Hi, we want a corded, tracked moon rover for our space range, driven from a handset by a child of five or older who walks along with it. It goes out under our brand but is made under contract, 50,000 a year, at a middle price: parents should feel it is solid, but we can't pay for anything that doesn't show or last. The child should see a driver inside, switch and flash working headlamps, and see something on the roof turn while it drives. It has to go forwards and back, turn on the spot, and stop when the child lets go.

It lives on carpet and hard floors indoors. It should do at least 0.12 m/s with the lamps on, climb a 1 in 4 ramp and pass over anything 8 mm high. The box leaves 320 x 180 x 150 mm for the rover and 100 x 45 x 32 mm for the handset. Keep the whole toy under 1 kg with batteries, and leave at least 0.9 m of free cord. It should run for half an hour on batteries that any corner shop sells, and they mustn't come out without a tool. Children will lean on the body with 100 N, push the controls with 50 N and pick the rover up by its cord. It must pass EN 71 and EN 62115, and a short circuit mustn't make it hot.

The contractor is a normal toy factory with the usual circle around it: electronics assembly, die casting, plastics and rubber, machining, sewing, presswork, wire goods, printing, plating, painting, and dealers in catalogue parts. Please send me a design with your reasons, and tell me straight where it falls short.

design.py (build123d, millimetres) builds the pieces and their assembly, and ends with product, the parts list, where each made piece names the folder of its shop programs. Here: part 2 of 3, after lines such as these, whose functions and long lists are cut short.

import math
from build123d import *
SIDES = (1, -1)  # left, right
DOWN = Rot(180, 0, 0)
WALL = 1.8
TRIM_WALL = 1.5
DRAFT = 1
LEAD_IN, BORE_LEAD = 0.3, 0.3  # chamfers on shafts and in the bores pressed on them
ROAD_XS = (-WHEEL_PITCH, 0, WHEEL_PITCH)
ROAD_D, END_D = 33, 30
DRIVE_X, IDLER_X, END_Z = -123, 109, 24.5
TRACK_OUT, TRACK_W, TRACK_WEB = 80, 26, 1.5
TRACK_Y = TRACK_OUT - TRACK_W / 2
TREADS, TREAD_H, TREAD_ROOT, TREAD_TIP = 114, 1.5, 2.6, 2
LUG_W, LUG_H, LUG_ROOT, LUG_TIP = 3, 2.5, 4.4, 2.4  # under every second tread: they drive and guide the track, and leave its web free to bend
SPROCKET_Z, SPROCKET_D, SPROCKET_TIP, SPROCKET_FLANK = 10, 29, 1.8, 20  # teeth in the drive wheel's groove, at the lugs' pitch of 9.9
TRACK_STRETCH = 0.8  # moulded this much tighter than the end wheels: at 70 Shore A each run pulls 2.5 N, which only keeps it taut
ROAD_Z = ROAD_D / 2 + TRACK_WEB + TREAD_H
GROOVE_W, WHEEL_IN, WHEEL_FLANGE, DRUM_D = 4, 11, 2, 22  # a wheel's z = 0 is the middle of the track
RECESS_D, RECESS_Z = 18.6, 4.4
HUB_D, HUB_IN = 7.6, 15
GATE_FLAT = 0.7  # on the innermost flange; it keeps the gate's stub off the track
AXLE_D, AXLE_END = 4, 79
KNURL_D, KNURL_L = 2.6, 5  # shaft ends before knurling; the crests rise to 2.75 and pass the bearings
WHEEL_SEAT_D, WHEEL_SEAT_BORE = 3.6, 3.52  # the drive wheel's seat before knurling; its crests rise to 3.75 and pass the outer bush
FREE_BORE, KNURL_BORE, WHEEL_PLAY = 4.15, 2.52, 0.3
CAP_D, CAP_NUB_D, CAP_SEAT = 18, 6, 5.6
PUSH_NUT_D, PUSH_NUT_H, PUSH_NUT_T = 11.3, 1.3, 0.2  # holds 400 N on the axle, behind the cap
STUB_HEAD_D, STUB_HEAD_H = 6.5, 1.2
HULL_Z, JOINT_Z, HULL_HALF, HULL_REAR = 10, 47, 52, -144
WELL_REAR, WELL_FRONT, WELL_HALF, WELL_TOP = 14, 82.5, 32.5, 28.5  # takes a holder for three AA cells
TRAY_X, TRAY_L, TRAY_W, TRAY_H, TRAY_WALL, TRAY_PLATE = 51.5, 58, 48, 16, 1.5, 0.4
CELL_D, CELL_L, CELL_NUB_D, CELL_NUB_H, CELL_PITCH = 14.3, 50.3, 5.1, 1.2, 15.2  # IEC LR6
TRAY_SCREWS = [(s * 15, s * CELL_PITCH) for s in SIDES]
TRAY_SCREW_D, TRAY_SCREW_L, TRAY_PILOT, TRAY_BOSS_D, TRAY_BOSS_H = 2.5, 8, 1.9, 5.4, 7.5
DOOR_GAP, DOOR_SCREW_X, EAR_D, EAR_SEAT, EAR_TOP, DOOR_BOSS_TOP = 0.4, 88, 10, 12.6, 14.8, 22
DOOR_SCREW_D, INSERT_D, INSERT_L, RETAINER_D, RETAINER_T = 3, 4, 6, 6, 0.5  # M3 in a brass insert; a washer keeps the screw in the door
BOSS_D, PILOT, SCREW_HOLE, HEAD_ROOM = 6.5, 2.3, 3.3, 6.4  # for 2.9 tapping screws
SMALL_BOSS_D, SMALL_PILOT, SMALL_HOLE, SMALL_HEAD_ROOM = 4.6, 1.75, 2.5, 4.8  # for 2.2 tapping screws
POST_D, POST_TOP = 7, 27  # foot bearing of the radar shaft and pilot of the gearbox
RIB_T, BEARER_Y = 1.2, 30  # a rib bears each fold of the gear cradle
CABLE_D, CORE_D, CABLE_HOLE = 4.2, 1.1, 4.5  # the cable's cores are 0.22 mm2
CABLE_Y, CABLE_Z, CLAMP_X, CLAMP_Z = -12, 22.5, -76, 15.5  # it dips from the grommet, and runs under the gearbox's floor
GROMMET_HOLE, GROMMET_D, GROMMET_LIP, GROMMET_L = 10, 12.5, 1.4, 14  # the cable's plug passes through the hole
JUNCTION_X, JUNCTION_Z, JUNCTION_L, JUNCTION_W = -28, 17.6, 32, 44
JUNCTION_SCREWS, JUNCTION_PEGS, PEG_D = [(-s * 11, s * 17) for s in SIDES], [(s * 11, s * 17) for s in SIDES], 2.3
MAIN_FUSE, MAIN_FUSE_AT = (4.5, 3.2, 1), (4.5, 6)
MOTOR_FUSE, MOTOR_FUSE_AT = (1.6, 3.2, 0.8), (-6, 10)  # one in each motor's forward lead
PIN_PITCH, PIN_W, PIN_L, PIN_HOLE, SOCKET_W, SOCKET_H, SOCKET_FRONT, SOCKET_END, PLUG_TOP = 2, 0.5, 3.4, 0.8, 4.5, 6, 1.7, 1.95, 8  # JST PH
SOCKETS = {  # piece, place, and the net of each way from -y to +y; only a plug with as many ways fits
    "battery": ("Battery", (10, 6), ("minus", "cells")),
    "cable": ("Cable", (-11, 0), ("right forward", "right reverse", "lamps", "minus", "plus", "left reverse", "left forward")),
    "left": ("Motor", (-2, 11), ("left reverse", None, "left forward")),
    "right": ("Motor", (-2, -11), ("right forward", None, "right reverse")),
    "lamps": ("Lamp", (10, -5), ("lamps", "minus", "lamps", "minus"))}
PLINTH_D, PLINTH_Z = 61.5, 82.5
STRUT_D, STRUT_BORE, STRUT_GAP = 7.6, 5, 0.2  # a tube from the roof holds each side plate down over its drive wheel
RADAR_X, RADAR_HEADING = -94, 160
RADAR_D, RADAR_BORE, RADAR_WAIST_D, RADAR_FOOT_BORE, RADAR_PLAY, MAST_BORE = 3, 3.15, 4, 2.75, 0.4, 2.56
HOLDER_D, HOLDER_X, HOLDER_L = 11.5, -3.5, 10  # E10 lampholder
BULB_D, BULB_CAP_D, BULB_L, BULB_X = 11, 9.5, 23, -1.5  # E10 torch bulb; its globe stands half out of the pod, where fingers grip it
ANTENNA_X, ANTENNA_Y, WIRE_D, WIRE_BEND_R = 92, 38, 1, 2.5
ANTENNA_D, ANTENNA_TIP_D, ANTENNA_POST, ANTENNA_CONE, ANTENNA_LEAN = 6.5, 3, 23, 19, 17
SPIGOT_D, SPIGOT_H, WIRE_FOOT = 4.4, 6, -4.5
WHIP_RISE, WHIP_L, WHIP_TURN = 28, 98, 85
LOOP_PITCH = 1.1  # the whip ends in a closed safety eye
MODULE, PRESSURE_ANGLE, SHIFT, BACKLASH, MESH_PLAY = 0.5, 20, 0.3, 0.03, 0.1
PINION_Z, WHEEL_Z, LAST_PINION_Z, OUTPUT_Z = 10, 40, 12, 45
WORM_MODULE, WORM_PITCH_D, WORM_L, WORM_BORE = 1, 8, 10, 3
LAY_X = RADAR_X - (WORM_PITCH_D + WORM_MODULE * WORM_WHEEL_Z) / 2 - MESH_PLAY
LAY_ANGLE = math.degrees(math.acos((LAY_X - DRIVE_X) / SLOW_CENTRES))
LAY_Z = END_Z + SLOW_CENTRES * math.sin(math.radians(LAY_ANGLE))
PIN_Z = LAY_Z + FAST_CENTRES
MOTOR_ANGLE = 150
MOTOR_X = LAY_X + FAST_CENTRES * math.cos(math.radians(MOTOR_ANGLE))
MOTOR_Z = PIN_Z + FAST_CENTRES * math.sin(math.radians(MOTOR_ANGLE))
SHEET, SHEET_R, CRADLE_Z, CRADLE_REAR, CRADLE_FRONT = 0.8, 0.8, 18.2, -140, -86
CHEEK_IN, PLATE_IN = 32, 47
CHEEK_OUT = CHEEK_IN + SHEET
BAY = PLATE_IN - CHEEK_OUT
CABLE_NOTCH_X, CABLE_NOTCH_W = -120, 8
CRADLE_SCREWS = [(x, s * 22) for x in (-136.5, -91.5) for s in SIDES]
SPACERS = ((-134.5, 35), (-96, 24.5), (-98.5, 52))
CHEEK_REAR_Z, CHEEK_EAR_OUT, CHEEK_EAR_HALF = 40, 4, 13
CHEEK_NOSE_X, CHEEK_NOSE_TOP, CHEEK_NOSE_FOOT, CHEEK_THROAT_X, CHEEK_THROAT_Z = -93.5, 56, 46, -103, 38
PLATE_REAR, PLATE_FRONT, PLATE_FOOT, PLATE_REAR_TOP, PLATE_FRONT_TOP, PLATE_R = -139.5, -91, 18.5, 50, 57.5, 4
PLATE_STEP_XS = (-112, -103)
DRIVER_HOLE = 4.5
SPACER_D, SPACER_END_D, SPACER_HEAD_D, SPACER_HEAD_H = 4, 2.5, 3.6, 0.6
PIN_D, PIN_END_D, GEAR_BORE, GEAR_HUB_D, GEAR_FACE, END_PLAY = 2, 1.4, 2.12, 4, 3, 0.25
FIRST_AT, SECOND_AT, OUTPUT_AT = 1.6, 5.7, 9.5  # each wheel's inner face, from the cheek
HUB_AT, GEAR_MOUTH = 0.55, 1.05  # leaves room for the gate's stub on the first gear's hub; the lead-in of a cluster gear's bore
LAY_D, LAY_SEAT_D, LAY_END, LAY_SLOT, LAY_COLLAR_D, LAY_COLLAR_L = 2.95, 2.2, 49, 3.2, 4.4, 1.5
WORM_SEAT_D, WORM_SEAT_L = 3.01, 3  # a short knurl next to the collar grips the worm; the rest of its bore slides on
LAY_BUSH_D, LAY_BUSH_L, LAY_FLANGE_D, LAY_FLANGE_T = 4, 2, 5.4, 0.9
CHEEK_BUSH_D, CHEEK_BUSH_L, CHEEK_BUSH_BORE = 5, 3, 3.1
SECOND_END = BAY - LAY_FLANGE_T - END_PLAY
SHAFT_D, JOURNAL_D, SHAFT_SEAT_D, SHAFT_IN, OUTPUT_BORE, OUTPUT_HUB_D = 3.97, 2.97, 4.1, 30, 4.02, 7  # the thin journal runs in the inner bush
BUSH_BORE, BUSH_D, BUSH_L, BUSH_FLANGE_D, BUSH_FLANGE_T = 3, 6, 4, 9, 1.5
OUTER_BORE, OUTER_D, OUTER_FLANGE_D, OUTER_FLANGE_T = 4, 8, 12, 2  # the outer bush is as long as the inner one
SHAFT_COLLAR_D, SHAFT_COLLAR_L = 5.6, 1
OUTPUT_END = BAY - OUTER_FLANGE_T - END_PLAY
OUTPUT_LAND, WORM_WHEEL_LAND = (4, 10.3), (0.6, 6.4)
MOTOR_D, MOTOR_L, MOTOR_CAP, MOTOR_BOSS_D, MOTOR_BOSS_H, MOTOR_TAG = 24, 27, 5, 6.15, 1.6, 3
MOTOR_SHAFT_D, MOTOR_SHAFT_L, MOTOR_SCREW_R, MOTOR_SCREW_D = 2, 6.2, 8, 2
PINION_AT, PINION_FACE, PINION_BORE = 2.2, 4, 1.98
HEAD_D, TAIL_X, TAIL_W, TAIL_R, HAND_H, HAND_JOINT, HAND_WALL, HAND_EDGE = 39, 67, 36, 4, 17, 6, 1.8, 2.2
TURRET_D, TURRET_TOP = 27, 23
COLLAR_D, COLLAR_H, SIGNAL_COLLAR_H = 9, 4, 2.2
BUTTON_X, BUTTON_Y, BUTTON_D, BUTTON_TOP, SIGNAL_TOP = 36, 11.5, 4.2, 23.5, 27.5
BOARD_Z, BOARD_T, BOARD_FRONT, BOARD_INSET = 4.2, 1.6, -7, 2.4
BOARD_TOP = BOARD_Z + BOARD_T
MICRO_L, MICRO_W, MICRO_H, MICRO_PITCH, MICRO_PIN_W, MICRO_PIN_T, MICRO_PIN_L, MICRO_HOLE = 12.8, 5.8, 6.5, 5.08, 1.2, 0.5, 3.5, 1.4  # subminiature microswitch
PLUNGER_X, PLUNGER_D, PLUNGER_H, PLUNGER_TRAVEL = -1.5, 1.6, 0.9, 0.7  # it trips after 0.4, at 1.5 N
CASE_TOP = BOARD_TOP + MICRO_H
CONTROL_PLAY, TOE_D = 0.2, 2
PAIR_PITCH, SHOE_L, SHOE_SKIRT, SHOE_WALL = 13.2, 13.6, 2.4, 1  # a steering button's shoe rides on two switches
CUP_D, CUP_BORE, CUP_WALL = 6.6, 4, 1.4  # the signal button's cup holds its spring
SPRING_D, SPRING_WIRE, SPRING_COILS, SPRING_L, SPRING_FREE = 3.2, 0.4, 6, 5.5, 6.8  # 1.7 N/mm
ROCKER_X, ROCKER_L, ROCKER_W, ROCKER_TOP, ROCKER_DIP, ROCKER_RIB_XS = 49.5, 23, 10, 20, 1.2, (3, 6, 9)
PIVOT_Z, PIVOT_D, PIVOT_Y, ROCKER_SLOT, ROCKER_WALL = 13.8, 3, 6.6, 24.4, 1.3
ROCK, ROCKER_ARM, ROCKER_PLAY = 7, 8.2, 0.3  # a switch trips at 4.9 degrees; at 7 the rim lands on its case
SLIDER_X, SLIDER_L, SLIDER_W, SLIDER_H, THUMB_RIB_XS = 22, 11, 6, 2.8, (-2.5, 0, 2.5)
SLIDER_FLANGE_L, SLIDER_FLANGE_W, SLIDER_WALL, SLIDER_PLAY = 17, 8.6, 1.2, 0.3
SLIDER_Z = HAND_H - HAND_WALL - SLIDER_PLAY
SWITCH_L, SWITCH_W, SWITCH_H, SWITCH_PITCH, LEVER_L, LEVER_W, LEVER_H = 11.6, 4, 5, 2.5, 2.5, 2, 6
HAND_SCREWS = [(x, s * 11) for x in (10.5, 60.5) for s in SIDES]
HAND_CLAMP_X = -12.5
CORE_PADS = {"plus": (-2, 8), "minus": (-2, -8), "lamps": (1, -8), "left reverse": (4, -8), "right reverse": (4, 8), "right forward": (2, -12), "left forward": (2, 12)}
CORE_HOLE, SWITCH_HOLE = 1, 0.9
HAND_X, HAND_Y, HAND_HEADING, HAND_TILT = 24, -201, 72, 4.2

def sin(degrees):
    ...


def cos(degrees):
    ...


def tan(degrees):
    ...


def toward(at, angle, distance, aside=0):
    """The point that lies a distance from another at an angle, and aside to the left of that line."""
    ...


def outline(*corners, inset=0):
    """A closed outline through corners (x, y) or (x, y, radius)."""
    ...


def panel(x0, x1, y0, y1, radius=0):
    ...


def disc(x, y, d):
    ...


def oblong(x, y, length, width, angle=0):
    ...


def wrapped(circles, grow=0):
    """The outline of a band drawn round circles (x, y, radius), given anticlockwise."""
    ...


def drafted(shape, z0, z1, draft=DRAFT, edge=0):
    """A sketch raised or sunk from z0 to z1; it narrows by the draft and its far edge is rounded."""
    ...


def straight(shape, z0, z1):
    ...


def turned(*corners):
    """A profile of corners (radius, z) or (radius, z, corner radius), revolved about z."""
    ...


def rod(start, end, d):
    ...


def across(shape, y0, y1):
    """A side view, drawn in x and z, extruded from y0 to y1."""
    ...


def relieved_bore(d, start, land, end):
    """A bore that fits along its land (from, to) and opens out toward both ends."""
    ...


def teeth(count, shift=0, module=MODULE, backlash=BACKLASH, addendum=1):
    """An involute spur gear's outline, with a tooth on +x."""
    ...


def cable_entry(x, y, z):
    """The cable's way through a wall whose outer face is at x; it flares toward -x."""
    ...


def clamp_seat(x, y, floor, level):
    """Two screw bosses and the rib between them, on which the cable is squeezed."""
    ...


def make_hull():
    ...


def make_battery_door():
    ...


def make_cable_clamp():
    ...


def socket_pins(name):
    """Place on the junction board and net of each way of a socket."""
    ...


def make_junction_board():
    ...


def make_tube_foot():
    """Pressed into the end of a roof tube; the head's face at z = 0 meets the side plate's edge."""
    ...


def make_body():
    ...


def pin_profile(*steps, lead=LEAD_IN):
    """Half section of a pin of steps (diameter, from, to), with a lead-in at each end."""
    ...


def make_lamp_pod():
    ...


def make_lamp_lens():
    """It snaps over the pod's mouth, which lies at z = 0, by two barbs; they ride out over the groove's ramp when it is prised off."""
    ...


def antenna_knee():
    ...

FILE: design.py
def make_antenna():
    heading, r = 90 - ANTENNA_LEAN + WHIP_TURN, WIRE_D / 2 + 0.02
    x, z = toward(antenna_knee(), heading, WHIP_L, WIRE_BEND_R)
    with BuildPart() as wire:
        with BuildLine(Plane.XZ) as whip:
            FilletPolyline((0, WIRE_FOOT), (0, ANTENNA_POST), antenna_knee(), toward(antenna_knee(), heading, WHIP_L), radius=WIRE_BEND_R)
        with BuildSketch(Plane.XY.offset(WIRE_FOOT)):
            Circle(WIRE_D / 2)
        sweep(path=whip.line)
        with Locations(Plane((x, 0, z), z_dir=(0, -1, 0))):
            add(turned(*[(WIRE_BEND_R + u * r, v, 0.4) for u, v in ((-1, -r), (1, -r), (1, LOOP_PITCH + r), (-1, LOOP_PITCH + r))]))
    return wire.part


def antenna_base_form():
    with BuildPart() as form:
        add(turned((0, -SPIGOT_H), (SPIGOT_D / 2 - 0.4, -SPIGOT_H + 0.1), (SPIGOT_D / 2, -SPIGOT_H + 0.6), (SPIGOT_D / 2, 0), (ANTENNA_D / 2, 0), (ANTENNA_D / 2 - 0.1, ANTENNA_POST), (0, ANTENNA_POST)))
        with Locations(Location((0, 0, ANTENNA_POST), (0, ANTENNA_LEAN, 0))):
            Sphere(ANTENNA_D / 2)
            add(turned((0, 0), (ANTENNA_D / 2 - 0.1, 0), (ANTENNA_TIP_D / 2, ANTENNA_CONE - 0.3), (0, ANTENNA_CONE)))
    return form.part


def make_antenna_base():
    with BuildPart() as base:
        add(antenna_base_form())
        add(make_antenna(), mode=Mode.SUBTRACT)
    return base.part


# Wheels, axles and tracks


def wheel(d, *bore):
    """Four flanges on a drum carry the track; its lugs run between the middle two. The face is at +z; the bore's corners run from there inward."""
    rim, drum, face, web = d / 2, DRUM_D / 2, TRACK_W / 2, RECESS_Z - TRIM_WALL
    flanges = []
    for z0 in (-WHEEL_IN, -GROOVE_W / 2 - WHEEL_FLANGE, GROOVE_W / 2):
        flanges += [(drum, z0 - 0.05), (rim, z0 + 0.15), (rim, z0 + WHEEL_FLANGE - 0.15), (drum, z0 + WHEEL_FLANGE + 0.05)]
    with BuildPart() as body:
        add(turned(*bore, (HUB_D / 2 - 0.25, -HUB_IN), (HUB_D / 2 - 0.05, web, 0.5), (RECESS_D / 2 - 0.1, web, 0.5), (RECESS_D / 2 + 0.15, -WHEEL_IN - 0.05), *flanges,
                   (drum, face - WHEEL_FLANGE - 0.2), (rim, face - WHEEL_FLANGE), (rim - 0.05, face, 0.8), (RECESS_D / 2 + 0.15, face, 0.5), (RECESS_D / 2, RECESS_Z, 0.5)))
        flat = rim - GATE_FLAT
        add(straight(outline((flat, 0), (flat - rim * tan(DRAFT), -rim), (d, 0), (flat - rim * tan(DRAFT), rim)), -HUB_IN, WHEEL_FLANGE - WHEEL_IN + 1), mode=Mode.SUBTRACT)
    return body.part


def free_wheel(d):
    r = FREE_BORE / 2
    return wheel(d, (r, RECESS_Z), (r, -WHEEL_IN), (r + 0.45, -WHEEL_IN - 0.8), (r + 0.5, -HUB_IN))


def make_road_wheel():
    return free_wheel(ROAD_D)


def make_idler_wheel():
    return free_wheel(END_D)


def make_drive_wheel():
    """A sprocket with a tooth on +x; the step in its bore stops on the half-shaft's shoulder."""
    r, mouth, root, tip = WHEEL_SEAT_BORE / 2, SHAFT_D / 2 + 0.05, DRUM_D / 2 - 0.5, SPROCKET_D / 2
    heel = SPROCKET_TIP / 2 + (tip - root) * tan(SPROCKET_FLANK)
    with BuildPart() as sprocket:
        add(wheel(END_D, (r, RECESS_Z), (r, -WHEEL_IN), (mouth, -WHEEL_IN), (mouth + 0.05, 0.6 - HUB_IN), (mouth + 0.6, -HUB_IN)))
        with BuildSketch():
            with PolarLocations(0, SPROCKET_Z):
                add(outline((root, -heel), (tip, -SPROCKET_TIP / 2, 0.5), (tip, SPROCKET_TIP / 2, 0.5), (root, heel)))
        extrude(amount=(GROOVE_W + WHEEL_FLANGE) / 2, both=True)
    return sprocket.part


def make_hub_cap():
    """The axle's end bottoms at z = 0."""
    with BuildPart() as cap:
        add(turned((0, 0), (KNURL_BORE / 2, 0), (KNURL_BORE / 2, 0.4 - CAP_SEAT), (KNURL_BORE / 2 + 0.4, -CAP_SEAT), (CAP_NUB_D / 2 - 0.1, -CAP_SEAT), (CAP_NUB_D / 2, -1.1, 0.4), (CAP_D / 2, -2.2),
                   (CAP_D / 2 - 0.05, -0.9, 0.5), (CAP_NUB_D / 2, 0.3), (CAP_NUB_D / 2 - 0.3, 1.4, 0.6), (0, 1.4)))
    return cap.part


def axle_end():
    """Corners of an axle's end, from the shoulder that leads the push nut on to the tip."""
    shoulder = AXLE_END - CAP_SEAT
    return [(AXLE_D / 2, shoulder - LEAD_IN), (AXLE_D / 2 - LEAD_IN, shoulder), (KNURL_D / 2, shoulder), (KNURL_D / 2, AXLE_END - LEAD_IN), (KNURL_D / 2 - LEAD_IN, AXLE_END), (0, AXLE_END)]


def axle_profile():
    return [(r, -z) for r, z in axle_end()[::-1]] + axle_end()


def stub_axle_profile():
    """z is the distance from the rover's middle; the head lies inside the battery well."""
    seat = WELL_HALF + 0.1
    return pin_profile((STUB_HEAD_D, seat - STUB_HEAD_H, seat), (AXLE_D, seat, AXLE_END))[:5] + axle_end()


def make_axle():
    with BuildPart() as axle:
        add(turned(*axle_profile()))
    return axle.part


def make_stub_axle():
    with BuildPart() as axle:
        add(turned(*stub_axle_profile()))
    return axle.part


def track_line(grow=0):
    """The outline round the wheels on which the track's inner face lies."""
    end = END_D / 2 - TRACK_STRETCH
    return wrapped([(DRIVE_X, END_Z, end), (ROAD_XS[0], ROAD_Z, ROAD_D / 2), (ROAD_XS[-1], ROAD_Z, ROAD_D / 2), (IDLER_X, END_Z, end)], grow)


def make_track():
    """Moulded in the outline in which it runs, lying in x and y; z is across it. The thin web unbends with 0.5 N, and its bends rise under 2 in the runs."""
    path, web = track_line(TRACK_WEB / 2).wire(), TRACK_WEB / 2
    tread = outline((-TREAD_ROOT / 2, web - 0.4), (TREAD_ROOT / 2, web - 0.4), (TREAD_TIP / 2, web + TREAD_H), (-TREAD_TIP / 2, web + TREAD_H))
    lug = outline((-LUG_ROOT / 2, -web), (-LUG_TIP / 2, -web - LUG_H, 0.5), (LUG_TIP / 2, -web - LUG_H, 0.5), (LUG_ROOT / 2, -web), (LUG_ROOT / 2, 0), (-LUG_ROOT / 2, 0))
    middle, tail = path.center(), path.param_at_point((DRIVE_X - END_D / 2 + TRACK_STRETCH - web, END_Z))
    places = []
    for k in range(TREADS):
        along = (tail + k / TREADS) % 1
        at, way = path @ along, path % along
        way = way if way.cross(at - middle).Z > 0 else -way
        places.append(Location(at, math.degrees(math.atan2(way.Y, way.X))))
    with BuildPart() as track:
        with BuildSketch():
            add(track_line(TRACK_WEB))
            add(track_line(), mode=Mode.SUBTRACT)
            with Locations(*places):
                add(tread)
        extrude(amount=TRACK_W / 2, both=True)
        with BuildSketch():
            with Locations(*places[1::2]):
                add(lug)
        extrude(amount=LUG_W / 2, both=True)
    return track.part


# Gearbox; gears, pins and spacers have z = 0 on the cheek's outer face


def motor_screws():
    return [toward((MOTOR_X, MOTOR_Z), MOTOR_ANGLE, 0, side * MOTOR_SCREW_R) for side in SIDES]


def cheek_corners():
    """The cheek above its bend, from rear to front, in x and z: a notch seats the motor's boss and a slot lets the layshaft into its bush's seat."""
    motor, notch, slot = (MOTOR_X, MOTOR_Z), MOTOR_BOSS_D / 2 + 0.03, LAY_SLOT / 2

    def by_motor(out, aside, radius):
        return (*toward(motor, MOTOR_ANGLE, out, aside), radius)

    return [(CRADLE_REAR, CHEEK_REAR_Z, 3), by_motor(CHEEK_EAR_OUT, CHEEK_EAR_HALF, 2),
            by_motor(CHEEK_EAR_OUT, notch, 0.8), by_motor(-notch, notch, notch - 0.05), by_motor(-notch, -notch, notch - 0.05), by_motor(CHEEK_EAR_OUT, -notch, 0.8),
            by_motor(CHEEK_EAR_OUT, -CHEEK_EAR_HALF, 3), (CHEEK_NOSE_X, CHEEK_NOSE_TOP, 3), (CHEEK_NOSE_X, CHEEK_NOSE_FOOT, 3), (CHEEK_THROAT_X, CHEEK_THROAT_Z, 3),
            (CHEEK_THROAT_X, LAY_Z + slot, 0.8), (LAY_X, LAY_Z + slot, 0), (LAY_X, LAY_Z - slot, 0), (CRADLE_FRONT, LAY_Z - slot, 3)]


def frame_holes(bush_d=BUSH_D):
    """x, z and diameter of the holes that cheek and side plate share; only their bushes differ."""
    return [(DRIVE_X, END_Z, bush_d), (LAY_X, PIN_Z, PIN_END_D + 0.05), *[(x, z, SPACER_END_D + 0.1) for x, z in SPACERS]]


def cheek_holes():
    return frame_holes() + [(LAY_X, LAY_Z, CHEEK_BUSH_D), *[(x, z, MOTOR_SCREW_D + 0.2) for x, z in motor_screws()]]


def cable_notch_corners():
    """The cable dips through this notch in the floor, and runs on under it."""
    near, far, r = CABLE_Y + CABLE_NOTCH_W / 2, CABLE_Y - CABLE_NOTCH_W / 2, CABLE_NOTCH_W / 2 - 1
    return [(CRADLE_REAR - 1, far, 0), (CABLE_NOTCH_X, far, r), (CABLE_NOTCH_X, near, r), (CRADLE_REAR - 1, near, 0)]


def cradle_floor_holes():
    return [(RADAR_X, 0, POST_D), *[(x, y, SCREW_HOLE) for x, y in CRADLE_SCREWS]]


def make_gear_cradle():
    bend_top = CRADLE_Z + SHEET + SHEET_R
    with BuildPart() as cradle:
        with BuildSketch(Plane.YZ.offset(CRADLE_REAR)):
            add(outline((-CHEEK_OUT, bend_top + 1), (-CHEEK_OUT, CRADLE_Z, SHEET_R + SHEET), (CHEEK_OUT, CRADLE_Z, SHEET_R + SHEET), (CHEEK_OUT, bend_top + 1),
                        (CHEEK_IN, bend_top + 1), (CHEEK_IN, CRADLE_Z + SHEET, SHEET_R), (-CHEEK_IN, CRADLE_Z + SHEET, SHEET_R), (-CHEEK_IN, bend_top + 1)))
        extrude(amount=CRADLE_FRONT - CRADLE_REAR)
        cheek = outline((CRADLE_REAR, bend_top), *cheek_corners(), (CRADLE_FRONT, bend_top))
        add([across(cheek, CHEEK_IN, CHEEK_OUT), across(cheek, -CHEEK_OUT, -CHEEK_IN)])
        for x, z, d in cheek_holes():
            add(rod((x, -CHEEK_OUT, z), (x, CHEEK_OUT, z), d), mode=Mode.SUBTRACT)
        for x, y, d in cradle_floor_holes():
            add(straight(disc(x, y, d), CRADLE_Z, CRADLE_Z + SHEET), mode=Mode.SUBTRACT)
        add(straight(outline(*cable_notch_corners()), CRADLE_Z, CRADLE_Z + SHEET), mode=Mode.SUBTRACT)
    return cradle.part


def side_plate_corners():
    return [(x, z, PLATE_R) for x, z in ((PLATE_REAR, PLATE_FOOT), (PLATE_FRONT, PLATE_FOOT), (CHEEK_NOSE_X, PLATE_FRONT_TOP),
                                         (PLATE_STEP_XS[1], PLATE_FRONT_TOP), (PLATE_STEP_XS[0], PLATE_REAR_TOP), (PLATE_REAR, PLATE_REAR_TOP))]


def side_plate_holes():
    """A driver passes the last hole to the motor's lower screw, so a motor can be changed."""
    return frame_holes(OUTER_D) + [(LAY_X, LAY_Z, LAY_BUSH_D), (*motor_screws()[0], DRIVER_HOLE)]


def make_side_plate():
    """Flat, with the rover's x and z as its x and y."""
    with BuildPart() as plate:
        with BuildSketch():
            add(outline(*side_plate_corners()))
            for x, y, d in side_plate_holes():
                add(disc(x, y, d), mode=Mode.SUBTRACT)
        extrude(amount=SHEET)
    return plate.part


def spacer_blank_profile():
    end = SHEET + SPACER_HEAD_H * (SPACER_HEAD_D / SPACER_END_D) ** 2
    return pin_profile((SPACER_END_D, -end, 0), (SPACER_D, 0, BAY), (SPACER_END_D, BAY, BAY + end), lead=0.2)


def make_spacer():
    """Riveted over at both ends."""
    with BuildPart() as spacer:
        add(turned(*pin_profile((SPACER_HEAD_D, -SHEET - SPACER_HEAD_H, -SHEET), (SPACER_END_D, -SHEET, 0), (SPACER_D, 0, BAY), (SPACER_END_D, BAY, BAY + SHEET),
                                (SPACER_HEAD_D, BAY + SHEET, BAY + SHEET + SPACER_HEAD_H), lead=0.2)))
    return spacer.part


def gear_pin_profile():
    return pin_profile((PIN_END_D, -SHEET, 0.05), (PIN_D, 0.05, BAY - 0.05), (PIN_END_D, BAY - 0.05, BAY + SHEET + 0.4), lead=0.2)


def layshaft_profile():
    """It turns with the left train. The worm is pressed up to its collar and the left second gear up to its shoulder; the right one runs free."""
    worm, gear = WORM_L / 2, CHEEK_OUT + SECOND_AT
    free = 2 * END_PLAY - gear
    return pin_profile((PIN_D, -LAY_END, free), (LAY_D, free, worm - WORM_SEAT_L), (WORM_SEAT_D, worm - WORM_SEAT_L, worm), (LAY_COLLAR_D, worm, worm + LAY_COLLAR_L),
                       (LAY_D, worm + LAY_COLLAR_L, gear), (LAY_SEAT_D, gear, CHEEK_OUT + SECOND_END), (PIN_D, CHEEK_OUT + SECOND_END, LAY_END))


def half_shaft_profile():
    """The output gear is pressed up to its collar, and the drive wheel up to its shoulder."""
    seat, collar, wheel_seat, cap_seat = CHEEK_OUT + BUSH_FLANGE_T + 1, CHEEK_OUT + OUTPUT_END - SHAFT_COLLAR_L, TRACK_Y - WHEEL_IN, AXLE_END - CAP_SEAT
    return pin_profile((JOURNAL_D, SHAFT_IN, seat - 0.5), (SHAFT_SEAT_D, seat, collar), (SHAFT_COLLAR_D, collar, collar + SHAFT_COLLAR_L), (SHAFT_D, collar + SHAFT_COLLAR_L, wheel_seat),
                       (WHEEL_SEAT_D, wheel_seat, cap_seat - 0.5), (KNURL_D, cap_seat, AXLE_END))


def make_gear_pin():
    with BuildPart() as pin:
        add(turned(*gear_pin_profile()))
    return pin.part


def make_layshaft():
    with BuildPart() as shaft:
        add(turned(*layshaft_profile()))
    return shaft.part


def plain_bush(bore, d, length):
    """z = 0 is the face of the sheet on which its flange lies."""
    r, seat, flange = bore / 2, d / 2 + 0.03, (d + LAY_FLANGE_D - LAY_BUSH_D) / 2
    with BuildPart() as bush:
        add(turned((r + 0.2, -LAY_FLANGE_T), (flange, -LAY_FLANGE_T), (flange, 0), (seat, 0), (seat, length - 0.5), (seat - 0.15, length), (r, length), (r, 0.3 - LAY_FLANGE_T)))
    return bush.part


def make_layshaft_bush():
    """In the side plate; its flange takes the second gear's thrust."""
    return plain_bush(GEAR_BORE, LAY_BUSH_D, LAY_BUSH_L)


def make_cheek_bush():
    """It bears the layshaft in the cheek, so that the gears can't bow it into the worm wheel; the first gear shuts it in."""
    return plain_bush(CHEEK_BUSH_BORE, CHEEK_BUSH_D, CHEEK_BUSH_L)


def make_half_shaft():
    with BuildPart() as shaft:
        add(turned(*half_shaft_profile()))
    return shaft.part


def make_motor_pinion():
    with BuildPart() as pinion:
        extrude(teeth(PINION_Z, SHIFT), PINION_FACE)
        with Locations(DOWN):
            CounterSinkHole(PINION_BORE / 2, PINION_BORE / 2 + BORE_LEAD, counter_sink_angle=90)
    return pinion.part


def cluster_gear(start, at, pinion, pinion_top, end):
    with BuildPart() as gear:
        add(drafted(disc(0, 0, GEAR_HUB_D), pinion_top, end, 0.9))
        if start < at:
            add(drafted(disc(0, 0, GEAR_HUB_D), at, start, 0.6))
        add(straight(teeth(WHEEL_Z, -SHIFT), at, at + GEAR_FACE))
        add(straight(teeth(pinion, SHIFT), at + GEAR_FACE, pinion_top))
        add(relieved_bore(GEAR_BORE, start, (start + GEAR_MOUTH, pinion_top), end), mode=Mode.SUBTRACT)
    return gear.part


def make_first_gear():
    return cluster_gear(HUB_AT, FIRST_AT, PINION_Z, SECOND_AT + GEAR_FACE + 0.6, BAY - END_PLAY)


def make_second_gear():
    return cluster_gear(SECOND_AT, SECOND_AT, LAST_PINION_Z, SECOND_END - 0.3, SECOND_END)


def make_output_gear():
    with BuildPart() as gear:
        start, seat = BUSH_FLANGE_T + END_PLAY, OUTPUT_END - SHAFT_COLLAR_L
        add(straight(teeth(OUTPUT_Z, -SHIFT), OUTPUT_AT, OUTPUT_END))
        add(drafted(disc(0, 0, OUTPUT_HUB_D), OUTPUT_AT, start))
        add(relieved_bore(OUTPUT_BORE, start, OUTPUT_LAND, seat), mode=Mode.SUBTRACT)
        add(drafted(disc(0, 0, SHAFT_COLLAR_D + 0.4), OUTPUT_END, seat, 3), mode=Mode.SUBTRACT)
    return gear.part


# Handset


def handset_plan(inset=0):
    corner = TAIL_X - TAIL_R, TAIL_W / 2 - TAIL_R
    return wrapped([(0, 0, HEAD_D / 2), (corner[0], -corner[1], TAIL_R), (*corner, TAIL_R)], -inset)


def handset_base_form(inset=0):
    return drafted(handset_plan(inset), HAND_JOINT, inset, DRAFT, HAND_EDGE - inset)


def handset_cover_form(inset=0):
    with BuildPart() as form:
        add(drafted(handset_plan(inset), HAND_JOINT, HAND_H - inset, DRAFT, HAND_EDGE - inset))
        add(drafted(disc(0, 0, TURRET_D - 2 * inset), HAND_H - 3, TURRET_TOP - inset, DRAFT, HAND_EDGE - inset))
    return form.part


def handset_cable_way():
    return cable_entry(-HEAD_D / 2, 0, HAND_JOINT)


def handset_lip_gap():
    return straight(panel(-HEAD_D / 2 - 1, -HEAD_D / 2 + 4, -4, 4), HAND_JOINT, HAND_JOINT + 1.2)


def make_handset_base():
    with BuildPart() as base:
        add(handset_base_form())
        add(handset_base_form(HAND_WALL), mode=Mode.SUBTRACT)
        add(straight(handset_plan(HAND_WALL / 2 + 0.05), HAND_JOINT, HAND_JOINT + 0.9) - straight(handset_plan(HAND_WALL), HAND_JOINT, HAND_JOINT + 0.9))  # lip
        for x, y in HAND_SCREWS:
            add(drafted(disc(x, y, SMALL_HEAD_ROOM + 2.6), HAND_WALL - 0.5, BOARD_Z))
            add(drafted(disc(x, y, SMALL_HEAD_ROOM), 0, BOARD_Z - HAND_WALL), mode=Mode.SUBTRACT)
            add(straight(disc(x, y, SMALL_HOLE), 0, BOARD_Z), mode=Mode.SUBTRACT)
        for side in SIDES:
            add(drafted(disc(ROCKER_X, side * PIVOT_Y, PIVOT_D), HAND_WALL - 0.5, PIVOT_Z - PIVOT_D / 2 - 0.05, 0.6))  # locates the board, bears the rocker
        for x, y in ((BUTTON_X, BUTTON_Y), (BUTTON_X, -BUTTON_Y), (ROCKER_X, 0), (-1, 0)):
            add(drafted(oblong(x, y, 6, RIB_T, 90), HAND_WALL - 0.5, BOARD_Z))  # props the board under a control
        add(clamp_seat(HAND_CLAMP_X, 0, HAND_WALL, HAND_JOINT))
        add([handset_cable_way(), handset_lip_gap()], mode=Mode.SUBTRACT)
    return base.part


def make_handset_cover():
    ceiling = HAND_H - HAND_WALL
    with BuildPart() as cover:
        add(handset_cover_form())
        add(handset_cover_form(HAND_WALL), mode=Mode.SUBTRACT)
        add(straight(handset_plan(HAND_WALL / 2 - 0.05), HAND_JOINT, HAND_JOINT + 1), mode=Mode.SUBTRACT)  # takes the lip
        for x, y in HAND_SCREWS:
            add(drafted(disc(x, y, SMALL_BOSS_D), ceiling + 0.5, BOARD_TOP, 0.6))
            add(drafted(disc(x, y, SMALL_PILOT + 0.05), BOARD_TOP, ceiling, 0.5), mode=Mode.SUBTRACT)
        for side in SIDES:
            add(drafted(disc(BUTTON_X, side * BUTTON_Y, COLLAR_D), HAND_H, HAND_H + COLLAR_H, 12, 0.6))
            add(drafted(disc(BUTTON_X, side * BUTTON_Y, BUTTON_D + 0.55), ceiling, HAND_H + COLLAR_H, 0.6), mode=Mode.SUBTRACT)
            add(drafted(panel(ROCKER_X - 3.2, ROCKER_X + 3.2, side * PIVOT_Y - 0.8, side * PIVOT_Y + 0.8), ceiling + 0.5, PIVOT_Z - 0.8))
            r = PIVOT_D / 2 + 0.1
            add(across(outline((ROCKER_X - r - 0.1, PIVOT_Z - 1), (ROCKER_X + r + 0.1, PIVOT_Z - 1), (ROCKER_X + r, PIVOT_Z + r, r - 0.1), (ROCKER_X - r, PIVOT_Z + r, r - 0.1)),
                       side * PIVOT_Y - 1, side * PIVOT_Y + 1), mode=Mode.SUBTRACT)
        add(drafted(disc(0, 0, COLLAR_D - 0.6), TURRET_TOP, TURRET_TOP + SIGNAL_COLLAR_H, 12, 0.6))
        guide = CASE_TOP + SPRING_L + CUP_WALL
        add(drafted(disc(0, 0, BUTTON_D + 3.2), TURRET_TOP - 1, guide))
        add(drafted(disc(0, 0, BUTTON_D + 0.55), guide, TURRET_TOP + SIGNAL_COLLAR_H, 0.6), mode=Mode.SUBTRACT)
        add(straight(oblong(ROCKER_X, 0, ROCKER_SLOT, ROCKER_W + 0.6), ceiling, HAND_H), mode=Mode.SUBTRACT)
        slot_x, slot_y = (SLIDER_L + SWITCH_PITCH) / 2 + SLIDER_PLAY, SLIDER_W / 2 + SLIDER_PLAY
        add(straight(panel(SLIDER_X - slot_x, SLIDER_X + slot_x, -slot_y, slot_y, 1.5), ceiling, HAND_H), mode=Mode.SUBTRACT)
        add(handset_cable_way(), mode=Mode.SUBTRACT)
    return cover.part


def microswitches():
    """Middle and heading of each changeover switch on the board, by the net of its common pin."""
    rocker, pair = ROCKER_ARM + PLUNGER_X, PAIR_PITCH / 2
    return {"forward": (ROCKER_X - rocker, 0, 0), "reverse": (ROCKER_X + rocker, 0, 180),
            "right forward": (BUTTON_X - pair, -BUTTON_Y, 180), "left reverse": (BUTTON_X + pair, -BUTTON_Y, 0),
            "left forward": (BUTTON_X - pair, BUTTON_Y, 180), "right reverse": (BUTTON_X + pair, BUTTON_Y, 0),
            "lamps": (-PLUNGER_X, 0, 0)}


def micro_pins(switch):
    """Its common, make and rest pins."""
    return [toward(switch, switch[2], k * MICRO_PITCH) for k in (-1, 0, 1)]


def board_mounts():
    return [(x, y, SMALL_HOLE) for x, y in HAND_SCREWS] + [(ROCKER_X, side * PIVOT_Y, PIVOT_D + 0.1) for side in SIDES]


def board_plan():
    with BuildSketch() as plan:
        add(handset_plan(BOARD_INSET))
        split(bisect_by=Plane.YZ.offset(BOARD_FRONT))
    return plan.sketch


def make_handset_board():
    holes = board_mounts() + [(x, y, CORE_HOLE) for x, y in CORE_PADS.values()] + [(SLIDER_X + k * SWITCH_PITCH, 0, SWITCH_HOLE) for k in (-1, 0, 1)]
    holes += [(*at, MICRO_HOLE) for switch in microswitches().values() for at in micro_pins(switch)]
    with BuildPart() as board:
        with BuildSketch():
            add(board_plan())
            add([disc(*hole) for hole in holes], mode=Mode.SUBTRACT)
        extrude(amount=BOARD_T)
    return board.part


def stem(shoulder, top):
    return turned((0, shoulder), (BUTTON_D / 2 + 0.1, shoulder), (BUTTON_D / 2 - 0.03, top, 1), (0, top))


def make_steering_button():
    """z = 0 is the top of the switches' cases. Its shoe straddles two of them and presses both plungers, 3 N; two pads land on the cases."""
    shoulder, top, inner = HAND_H - HAND_WALL - CONTROL_PLAY - CASE_TOP, BUTTON_TOP - CASE_TOP, MICRO_W / 2 + 0.2
    with BuildPart() as button:
        add(drafted(panel(-SHOE_L / 2, SHOE_L / 2, -inner - SHOE_WALL, inner + SHOE_WALL, 0.4), -SHOE_SKIRT, shoulder))
        add(drafted(panel(-SHOE_L, SHOE_L, -inner, inner), -SHOE_SKIRT, PLUNGER_H), mode=Mode.SUBTRACT)
        for side in SIDES:
            add(drafted(panel(side * 3 - 0.8, side * 3 + 0.8, -inner, inner), PLUNGER_H + 0.2, PLUNGER_TRAVEL, 3))
        add(stem(shoulder, top))
        add(drafted(disc(0, 0, BUTTON_D - 2.2), PLUNGER_H, top - 3, 0.6), mode=Mode.SUBTRACT)
    return button.part


def make_signal_button():
    """z = 0 is the top of the switch's case. Its toe presses the plunger against the spring, 4.7 N; the cup's rim lands on the case."""
    shoulder, rim, toe = SPRING_L + CUP_WALL, PLUNGER_TRAVEL + CONTROL_PLAY, PLUNGER_H + CONTROL_PLAY
    with BuildPart() as button:
        add(turned((0, toe), (TOE_D / 2, toe, 0.3), (TOE_D / 2 + 0.05, SPRING_L), (CUP_BORE / 2 - 0.05, SPRING_L), (CUP_BORE / 2 + 0.05, rim), (CUP_D / 2, rim), (CUP_D / 2 - 0.1, shoulder, 0.4), (0, shoulder)))
        add(stem(shoulder, SIGNAL_TOP - CASE_TOP))
    return button.part


def make_rocker():
    """Its origin is on the pivot. A spring under each end centres it; it trips a switch at 3.2 N."""
    top, dip_r, case = ROCKER_TOP - PIVOT_Z, (ROCKER_L / 2) ** 2 / (2 * ROCKER_DIP), CASE_TOP - PIVOT_Z
    centre, seat, plan = top - ROCKER_DIP + dip_r, case + SPRING_L, oblong(0, 0, ROCKER_L, ROCKER_W)
    with BuildPart() as rocker:
        add([straight(plan, -PIVOT_D / 2, 0), drafted(plan, 0, top + 1)])
        add(rod((0, -ROCKER_W, centre), (0, ROCKER_W, centre), 2 * dip_r), mode=Mode.SUBTRACT)
        add(drafted(oblong(0, 0, ROCKER_L - 2 * ROCKER_WALL, ROCKER_W - 2 * ROCKER_WALL), -PIVOT_D / 2, seat, 0.55), mode=Mode.SUBTRACT)
        for length, angle in ((2 * ROCKER_ARM - SPRING_D - 1.6, 0), (ROCKER_W - ROCKER_WALL, 90)):  # ribs
            add(drafted(oblong(0, 0, length, RIB_T, angle), seat, 0, 0.55))
        for side in SIDES:
            normal = Vector(-side * sin(ROCK), 0, cos(ROCK))
            split(bisect_by=Plane(normal * case, z_dir=normal))
        for side in SIDES:
            add(rod((0, side * (ROCKER_W / 2 - ROCKER_WALL), 0), (0, side * (PIVOT_Y + 1), 0), PIVOT_D))
            add(drafted(disc(side * ROCKER_ARM, 0, TOE_D + 0.2), seat, case + PLUNGER_H + ROCKER_PLAY, 0.6, 0.6))  # presses a plunger
            for x in ROCKER_RIB_XS:
                face = centre - math.sqrt(dip_r ** 2 - x ** 2)
                add(drafted(oblong(side * x, 0, ROCKER_W - 3.6, 1.6, 90), face - 0.3, face + 0.4, 25))
    return rocker.part


def make_control_spring():
    with BuildPart() as spring:
        Cylinder(SPRING_D / 2, SPRING_L, align=(Align.CENTER, Align.CENTER, Align.MIN))
        Hole(SPRING_D / 2 - SPRING_WIRE)
    return spring.part


def make_lamp_slider():
    """z = 0 is the top of the flange that keeps it under the cover; two ribs grip the switch's lever."""
    top, lever_top = HAND_H + SLIDER_H - SLIDER_Z, BOARD_TOP + SWITCH_H + LEVER_H - SLIDER_Z
    with BuildPart() as slider:
        add(drafted(panel(-SLIDER_L / 2, SLIDER_L / 2, -SLIDER_W / 2, SLIDER_W / 2, 1.5), 0, top, DRAFT, 0.6))
        for x in THUMB_RIB_XS:
            add(drafted(oblong(x, 0, SLIDER_W - 1.8, 1.3, 90), top, top + 0.5, 20))
        add(drafted(panel(-SLIDER_FLANGE_L / 2, SLIDER_FLANGE_L / 2, -SLIDER_FLANGE_W / 2, SLIDER_FLANGE_W / 2, 1), 0, -SLIDER_WALL))
        add(straight(panel(-LEVER_L / 2 + 0.02, LEVER_L / 2 - 0.02, -LEVER_W / 2 - 0.4, LEVER_W / 2 + 0.4), -SLIDER_WALL, lever_top), mode=Mode.SUBTRACT)
        with PolarLocations(0, 2):
            pocket = panel(LEVER_L / 2 + SLIDER_WALL, SLIDER_L / 2 - SLIDER_WALL, SLIDER_WALL - SLIDER_W / 2, SLIDER_W / 2 - SLIDER_WALL, 0.4)
            add(drafted(pocket, -SLIDER_WALL, top - SLIDER_WALL), mode=Mode.SUBTRACT)
    return slider.part


# Bought parts


def make_motor():
    with BuildPart() as motor:
        r, boss = MOTOR_D / 2, MOTOR_BOSS_D / 2
        add(turned((0, -MOTOR_L - 2), (boss, -MOTOR_L - 2), (boss, -MOTOR_L), (r - 0.5, -MOTOR_L), (r - 0.5, MOTOR_CAP - MOTOR_L), (r, MOTOR_CAP - MOTOR_L), (r, 0, 0.9), (boss, 0), (boss, MOTOR_BOSS_H),
                   (MOTOR_SHAFT_D / 2 + 0.02, MOTOR_BOSS_H), (MOTOR_SHAFT_D / 2 + 0.02, -8), (0, -8)))
        for side in SIDES:
            add(straight(panel(side * MOTOR_SCREW_R - 0.2, side * MOTOR_SCREW_R + 0.2, -1.2, 1.2), -MOTOR_L - MOTOR_TAG, -MOTOR_L))  # terminal
            add(straight(disc(side * MOTOR_SCREW_R, 0, MOTOR_SCREW_D), -3.5, 0), mode=Mode.SUBTRACT)
    return motor.part


def make_motor_shaft():
    with BuildPart() as shaft:
        add(turned(*pin_profile((MOTOR_SHAFT_D, -7.9, MOTOR_SHAFT_L), lead=0.2)))
    return shaft.part


def make_capacitor():
    """Behind the motor, with a lead against each terminal."""
    z, reach = -MOTOR_L - 1.6, MOTOR_SCREW_R - 0.45
    with BuildPart() as capacitor:
        add(drafted(disc(0, 6.5, 5), z - 1.1, z + 1.1, 0, 0.6))
        for side in SIDES:
            with BuildLine() as lead:
                FilletPolyline((side * 1.5, 6.5, z), (side * reach, 6.5, z), (side * reach, -1.2, z), radius=1)
            with BuildSketch(Plane((side * 1.5, 6.5, z), z_dir=(side, 0, 0))):
                Circle(0.25)
            sweep(path=lead.line)
    return capacitor.part


def cell_rows():
    """y in the holder of each cell, and the way along x in which its plus end points."""
    return [(k * CELL_PITCH, -1 if k else 1) for k in (-1, 0, 1)]


def tray_tags():
    """Where the holder's plus and minus leads leave its end walls."""
    return [(side * (TRAY_L / 2 + 0.5), side * CELL_PITCH, TRAY_WALL + CELL_D / 2) for side in (-1, 1)]

def make_tray_contacts():
    inner, z = TRAY_L / 2 - TRAY_WALL, TRAY_WALL + CELL_D / 2
    reach = 2 * inner - TRAY_PLATE - CELL_L + 0.3
    with BuildPart() as contacts:
        for y, way in cell_rows():
            with Locations(*[(side * (inner - TRAY_PLATE / 2), y, z) for side in SIDES]):
                Box(TRAY_PLATE, 10, 9)
            with Locations(Plane((-way * inner, y, z), z_dir=(way, 0, 0))):
                add(turned((3.8, TRAY_PLATE), (4.3, TRAY_PLATE), (2.5, reach), (2, reach)))
        for x, y, z in tray_tags():
            add(rod((math.copysign(inner, x), y, z), (x, y, z), 2))
    return contacts.part


def make_tray():
    """The open battery holder, on its back; low walls part the cells."""
    with BuildPart() as tray:
        add(straight(panel(-TRAY_L / 2, TRAY_L / 2, -TRAY_W / 2, TRAY_W / 2, 1), 0, TRAY_H))
        add(straight(panel(TRAY_WALL - TRAY_L / 2, TRAY_L / 2 - TRAY_WALL, -CELL_PITCH * 1.5 + 0.3, CELL_PITCH * 1.5 - 0.3), TRAY_WALL, TRAY_H), mode=Mode.SUBTRACT)
        for side in SIDES:
            add(straight(panel(-TRAY_L / 2, TRAY_L / 2, side * CELL_PITCH / 2 - 0.3, side * CELL_PITCH / 2 + 0.3), TRAY_WALL, TRAY_H * 0.6))
        add(straight(panel(-TRAY_L / 4, TRAY_L / 4, -TRAY_W, TRAY_W), TRAY_H * 0.6, TRAY_H), mode=Mode.SUBTRACT)  # room for fingers
        with Locations(*[(x, y, TRAY_WALL - 0.1) for x, y in TRAY_SCREWS]):
            CounterSinkHole(TRAY_SCREW_D / 2 + 0.1, TRAY_SCREW_D, counter_sink_angle=90)
        for x, y, z in tray_tags():
            add(rod((math.copysign(TRAY_L / 2 - TRAY_WALL, x), y, z), (x, y, z), 2), mode=Mode.SUBTRACT)
    return tray.part


def make_cell():
    with BuildPart() as cell:
        add(turned((0, 0), (CELL_D / 2, 0, 0.5), (CELL_D / 2, CELL_L - CELL_NUB_H, 0.5), (CELL_NUB_D / 2, CELL_L - CELL_NUB_H), (CELL_NUB_D / 2, CELL_L), (0, CELL_L)))
    return cell.part


def connector_plan(ways, inset=0):
    half = (ways - 1) * PIN_PITCH / 2 + SOCKET_END - inset
    return panel(inset - SOCKET_FRONT, SOCKET_W - SOCKET_FRONT - inset, -half, half)


def connector_pins(ways, z0, z1):
    with BuildPart() as pins:
        with BuildSketch(Plane.XY.offset(z0)):
            with GridLocations(0, PIN_PITCH, 1, ways):
                Rectangle(PIN_W, PIN_W)
        extrude(amount=z1 - z0)
    return pins.part


def connector_key(grow=0):
    return straight(panel(-SOCKET_FRONT, 0.6 - SOCKET_FRONT, -0.4 - grow, 0.4 + grow), SOCKET_H / 3, SOCKET_H)


def make_socket(ways):
    """Its pins stand in a row along y; a slot in one wall keys the plug."""
    with BuildPart() as socket:
        add(straight(connector_plan(ways), 0, SOCKET_H))
        add([straight(connector_plan(ways, 0.5), 1.2, SOCKET_H), connector_key(0.1)], mode=Mode.SUBTRACT)
        add(connector_pins(ways, -PIN_L, SOCKET_H - 1))
    return socket.part


def make_plug(ways):
    with BuildPart() as plug:
        add([straight(connector_plan(ways, 0.485), 1.2, PLUG_TOP), straight(connector_plan(ways), PLUG_TOP - 1, PLUG_TOP), connector_key()])
        add(connector_pins(ways, 0, SOCKET_H - 0.5), mode=Mode.SUBTRACT)
    return plug.part


def make_fuse(length, width, height):
    """A resettable fuse, soldered flat on the junction board."""
    with BuildPart() as fuse:
        Box(length, width, height, align=(Align.CENTER, Align.CENTER, Align.MIN))
    return fuse.part


def make_grommet():
    """z = 0 is the wall's outer face; the sleeve eases the cable's bend outside."""
    bore, neck, flange = CABLE_D / 2, GROMMET_HOLE / 2, GROMMET_D / 2
    with BuildPart() as grommet:
        add(turned((bore + 1.2, -WALL - GROMMET_LIP), (neck - 0.3, -WALL - GROMMET_LIP), (neck + 0.7, -WALL), (neck, -WALL), (neck, 0), (flange, 0), (flange, GROMMET_LIP, 0.6),
                   (bore + 2, GROMMET_LIP, 1), (bore + 0.7, GROMMET_L), (bore, GROMMET_L), (bore, 0)))
    return grommet.part


def make_push_nut():
    """A dished spring washer whose teeth bite the axle; its rim lies on z = 0."""
    rim, dish, teeth_r = PUSH_NUT_D / 2, PUSH_NUT_D / 2 - 1.6, AXLE_D / 2 - 0.02
    with BuildPart() as nut:
        add(turned((dish, 0), (rim, 0), (rim, PUSH_NUT_T), (dish + 0.1, PUSH_NUT_T), (teeth_r, PUSH_NUT_H), (teeth_r, PUSH_NUT_H - PUSH_NUT_T - 0.05)))
    return nut.part


def make_lamp_holder():
    with BuildPart() as holder:
        add(turned((0, 0), (HOLDER_D / 2, 0), (HOLDER_D / 2, HOLDER_L), (BULB_CAP_D / 2, HOLDER_L), (BULB_CAP_D / 2, BULB_X - HOLDER_X), (0, BULB_X - HOLDER_X)))
        for side in SIDES:
            add(straight(panel(side * 1.5 - 0.15, side * 1.5 + 0.15, -1, 1), -3, 0))  # solder tag
    return holder.part


def make_bulb():
    with BuildPart() as bulb:
        add(turned((0, 0), (1.5, 0), (BULB_CAP_D / 2, 2), (BULB_CAP_D / 2, BULB_L - BULB_D + 3), (0, BULB_L - BULB_D + 3)))
        with Locations((0, 0, BULB_L - BULB_D / 2)):
            Sphere(BULB_D / 2)
    return bulb.part


def make_bush(bore=BUSH_BORE, d=BUSH_D, flange_d=BUSH_FLANGE_D, flange_t=BUSH_FLANGE_T):
    with BuildPart() as bush:
        add(turned((bore / 2, flange_t - BUSH_L), (d / 2, flange_t - BUSH_L), (d / 2, 0), (flange_d / 2, 0), (flange_d / 2, flange_t), (bore / 2, flange_t)))
        rims = bush.edges().filter_by(GeomType.CIRCLE).group_by(Axis.Z)
        chamfer(rims[0] + rims[-1], 0.2)
    return bush.part


def make_slide_switch():
    with BuildPart() as switch:
        with Locations((0, 0, SWITCH_H / 2)):
            Box(SWITCH_L - 0.4, SWITCH_W - 0.4, SWITCH_H)  # base
            with Locations((0, 0, 0.4)):
                Box(SWITCH_L, SWITCH_W, SWITCH_H - 0.8)  # steel frame folded round it
        with Locations((0, 0, SWITCH_H)):
            Box(LEVER_L + SWITCH_PITCH + 0.2, LEVER_W + 0.2, 2, mode=Mode.SUBTRACT)
        with Locations(*[(k * SWITCH_PITCH, 0, -1.2) for k in (-1, 0, 1)]):
            Box(0.6, 0.4, 4)
    return switch.part


def make_slide_switch_lever():
    with BuildPart() as lever:  # at the -x end of its travel
        with Locations((-SWITCH_PITCH / 2, 0, SWITCH_H - 0.95)):
            Box(LEVER_L, LEVER_W, LEVER_H + 0.95, align=(Align.CENTER, Align.CENTER, Align.MIN))
    return lever.part


def make_microswitch():
    """It stands on z = 0, with its pins along x."""
    with BuildPart() as case:
        Box(MICRO_L, MICRO_W, MICRO_H, align=(Align.CENTER, Align.CENTER, Align.MIN))
        chamfer(case.edges().filter_by(Axis.Y), 0.4)
        with Locations((PLUNGER_X, 0, MICRO_H)):
            Hole(PLUNGER_D / 2 + 0.05, 2.2)
        with GridLocations(MICRO_PITCH, 0, 3, 1):
            Box(MICRO_PIN_T, MICRO_PIN_W, MICRO_PIN_L, align=(Align.CENTER, Align.CENTER, Align.MAX))
    return case.part


def make_microswitch_plunger():
    with BuildPart() as plunger:
        with Locations((PLUNGER_X, 0, MICRO_H)):
            add(turned((0, -1.2), (PLUNGER_D / 2, -1.2), (PLUNGER_D / 2, PLUNGER_H, 0.3), (0, PLUNGER_H)))
    return plunger.part


def make_ring(d, length):
    """The door's insert or its retaining washer."""
    with BuildPart() as ring:
        Cylinder(d / 2, length, align=(Align.CENTER, Align.CENTER, Align.MAX))
        Hole(DOOR_SCREW_D / 2)
    return ring.part


def make_screw(d, length, head_d, head_h, point):
    """A pan-head screw with a cross recess; the head bears on z = 0."""
    with BuildPart() as screw:
        add(turned((0, -length), (d / 2 - point[0], -length), (d / 2, point[1] - length), (d / 2, 0), (head_d / 2, 0), (head_d / 2, head_h, head_h * 0.5), (0, head_h)))
        for angle in (0, 90):
            add(drafted(oblong(0, 0, head_d * 0.55, d * 0.22, angle), head_h, head_h * 0.45, 5), mode=Mode.SUBTRACT)
    return screw.part


def make_tapping_screw(d, length):
    return make_screw(d, length, 1.9 * d, 0.83 * d, (0.4 * d, 0.8 * d))


def make_countersunk_screw(d, length):
    """The top of its head is at z = 0."""
    with BuildPart() as screw:
        add(turned((0, -length), (0.1, -length), (d / 2, 1.2 * d - length), (d / 2, -d / 2), (d, 0), (0, 0)))
        for angle in (0, 90):
            add(drafted(oblong(0, 0, d, d * 0.22, angle), 0, -d / 4, 5), mode=Mode.SUBTRACT)
    return screw.part


# Places


def on_axis(x, y, z, side=1, angle=0):
    """For a piece whose z points outward across the rover, turned by an angle seen from the right."""
    return Plane((x, side * y, z), x_dir=(cos(angle), 0, sin(angle)), z_dir=(0, side, 0)).location


def meshed(angle, line, driver, follower):
    """The angle of a gear in mesh with one at the given angle; line points from that one to this."""
    return line + 180 - 180 / follower - (angle - line) * driver / follower


SECOND_ANGLE = meshed(0, LAY_ANGLE, OUTPUT_Z, LAST_PINION_Z)
FIRST_ANGLE = meshed(SECOND_ANGLE, 90, WHEEL_Z, PINION_Z)
PINION_ANGLE = meshed(FIRST_ANGLE, MOTOR_ANGLE, WHEEL_Z, PINION_Z)
HAND = Pos(HAND_X, HAND_Y, (HEAD_D / 2 - HAND_EDGE) * sin(HAND_TILT)) * Rot(0, 0, HAND_HEADING) * Rot(0, -HAND_TILT, 0)
RADAR = Pos(RADAR_X, 0, PLINTH_Z + RADAR_PLAY) * Rot(0, 0, RADAR_HEADING)
TRAY = Pos(TRAY_X, 0, WELL_TOP) * DOWN
JUNCTION = Pos(JUNCTION_X, 0, JUNCTION_Z)
FORWARD = Plane.YZ.location


def in_hand(x, y, z):
    return list((HAND * Pos(x, y, z)).position)


def hand_way(x, y, z):
    return list(Vector(in_hand(x, y, z)) - HAND.position)


def on_board(switch):
    return HAND * Pos(switch[0], switch[1], BOARD_TOP) * Rot(0, 0, switch[2])


def on_junction(*names):
    return [JUNCTION * Pos(*SOCKETS[name][1], BOARD_T) for name in names]


def at_plug(name, net, nth=0):
    """Where a lead enters its plug."""
    x, y = [at for at, on in socket_pins(name) if on == net][nth]
    return JUNCTION_X + x, y, JUNCTION_Z + BOARD_T + PLUG_TOP


def motor_place(side):
    return on_axis(MOTOR_X, CHEEK_IN, MOTOR_Z, side, MOTOR_ANGLE + 90 * side)


def copies(piece, *numbers):
    return [f"{piece}-{n}" for n in numbers]


def cable(d, finish, *points, held=0):
    """A cable through points on the rover, and at its end through so many in the handset; a point (place, direction) sets the direction there."""
    places = [Vector(*(p[0] if len(p) == 2 else p)) for p in points]
    through = []
    for k, point in enumerate(points):
        before, after = places[max(k - 1, 0)], places[min(k + 1, len(places) - 1)]
        way = Vector(*point[1]) if len(point) == 2 else after - before
        through.append(["frame" if k < len(points) - held else "handset", [round(v, 2) for v in places[k]], [round(v, 3) for v in way.normalized()]])
    return {"d": d, "finish": finish, "through": through}


if __name__ == "__main__":
    road_wheel, idler_wheel, drive_wheel, hub_cap, axle, stub_axle, track = make_road_wheel(), make_idler_wheel(), make_drive_wheel(), make_hub_cap(), make_axle(), make_stub_axle(), make_track()
    side_plate, spacer, gear_pin, half_shaft, bush = make_side_plate(), make_spacer(), make_gear_pin(), make_half_shaft(), make_bush()
    layshaft_bush, cheek_bush, push_nut = make_layshaft_bush(), make_cheek_bush(), make_push_nut()
    outer_bush, tube_foot, motor_fuse = make_bush(OUTER_BORE, OUTER_D, OUTER_FLANGE_D, OUTER_FLANGE_T), make_tube_foot(), make_fuse(*MOTOR_FUSE)
    motor, motor_shaft, pinion, capacitor = make_motor(), make_motor_shaft(), make_motor_pinion(), make_capacitor()
    first_gear, second_gear, output_gear = make_first_gear(), make_second_gear(), make_output_gear()
    pod, lens, holder, bulb, clamp, cell = make_lamp_pod(), make_lamp_lens(), make_lamp_holder(), make_bulb(), make_cable_clamp(), make_cell()
    microswitch, plunger, control_spring, steering_button = make_microswitch(), make_microswitch_plunger(), make_control_spring(), make_steering_button()
    socket, plug = ({kind: make(len(nets)) for kind, _, nets in SOCKETS.values()} for make in (make_socket, make_plug))
    body_screw, cradle_screw, clamp_screw, handset_screw = make_tapping_screw(2.9, 9.5), make_tapping_screw(2.9, 6.5), make_tapping_screw(2.2, 6.5), make_tapping_screw(2.2, 9.5)
    motor_screw, holder_screw = make_screw(MOTOR_SCREW_D, 3, 4, 1.6, (0.25, 0.25)), make_countersunk_screw(TRAY_SCREW_D, TRAY_SCREW_L)
    spring_xs = (ROCKER_X - ROCKER_ARM, ROCKER_X + ROCKER_ARM, 0)
    cell_seat = TRAY_L / 2 - TRAY_WALL - TRAY_PLATE - CELL_L
    lever_x = SLIDER_X - SWITCH_PITCH / 2

    assembly = Compound(children=[
        Location() * make_hull(),  # Hull-1
        Location() * make_battery_door(),  # Battery door-1
        TRAY * make_tray(),  # Battery holder-1
        TRAY * make_tray_contacts(),  # Holder contacts-1
        *[TRAY * Pos(x, y, TRAY_WALL - 0.1) * holder_screw for x, y in TRAY_SCREWS],  # Holder screw
        *[TRAY * Plane((way * cell_seat, y, TRAY_WALL + CELL_D / 2), z_dir=(way, 0, 0)).location * cell for y, way in cell_rows()],  # Cell
        JUNCTION * make_junction_board(),  # Junction board-1
        JUNCTION * Pos(*MAIN_FUSE_AT, BOARD_T) * make_fuse(*MAIN_FUSE),  # Main fuse-1
        *[JUNCTION * Pos(MOTOR_FUSE_AT[0], s * MOTOR_FUSE_AT[1], BOARD_T) * motor_fuse for s in SIDES],  # Motor fuse
        *[JUNCTION * Pos(x, y, BOARD_T) * clamp_screw for x, y in JUNCTION_SCREWS],  # Board screw
        *[at * socket["Battery"] for at in on_junction("battery")],  # Battery socket
        *[at * socket["Cable"] for at in on_junction("cable")],  # Cable socket
        *[at * socket["Motor"] for at in on_junction("left", "right")],  # Motor socket
        *[at * socket["Lamp"] for at in on_junction("lamps")],  # Lamp socket
        *[at * plug["Battery"] for at in on_junction("battery")],  # Battery plug
        *[at * plug["Cable"] for at in on_junction("cable")],  # Cable plug
        *[at * plug["Motor"] for at in on_junction("left", "right")],  # Motor plug
        *[at * plug["Lamp"] for at in on_junction("lamps")],  # Lamp plug
        Pos(HULL_REAR + (JOINT_Z - CABLE_Z) * tan(DRAFT), CABLE_Y, CABLE_Z) * Rot(0, -90 - DRAFT, 0) * make_grommet(),  # Grommet-1
        Pos(DOOR_SCREW_X, 0, EAR_TOP) * DOWN * make_ring(INSERT_D, INSERT_L),  # Door insert-1
        Pos(DOOR_SCREW_X, 0, EAR_TOP) * make_ring(RETAINER_D, RETAINER_T),  # Retaining washer-1
        Pos(DOOR_SCREW_X, 0, EAR_SEAT) * DOWN * make_screw(DOOR_SCREW_D, 6, 5.6, 2.4, (0.35, 0.35)),  # Door screw-1
        Location() * make_body(),  # Body-1
        *[Pos(DRIVE_X, s * (PLATE_IN + SHEET / 2), PLATE_REAR_TOP + STRUT_GAP) * tube_foot for s in SIDES],  # Tube foot
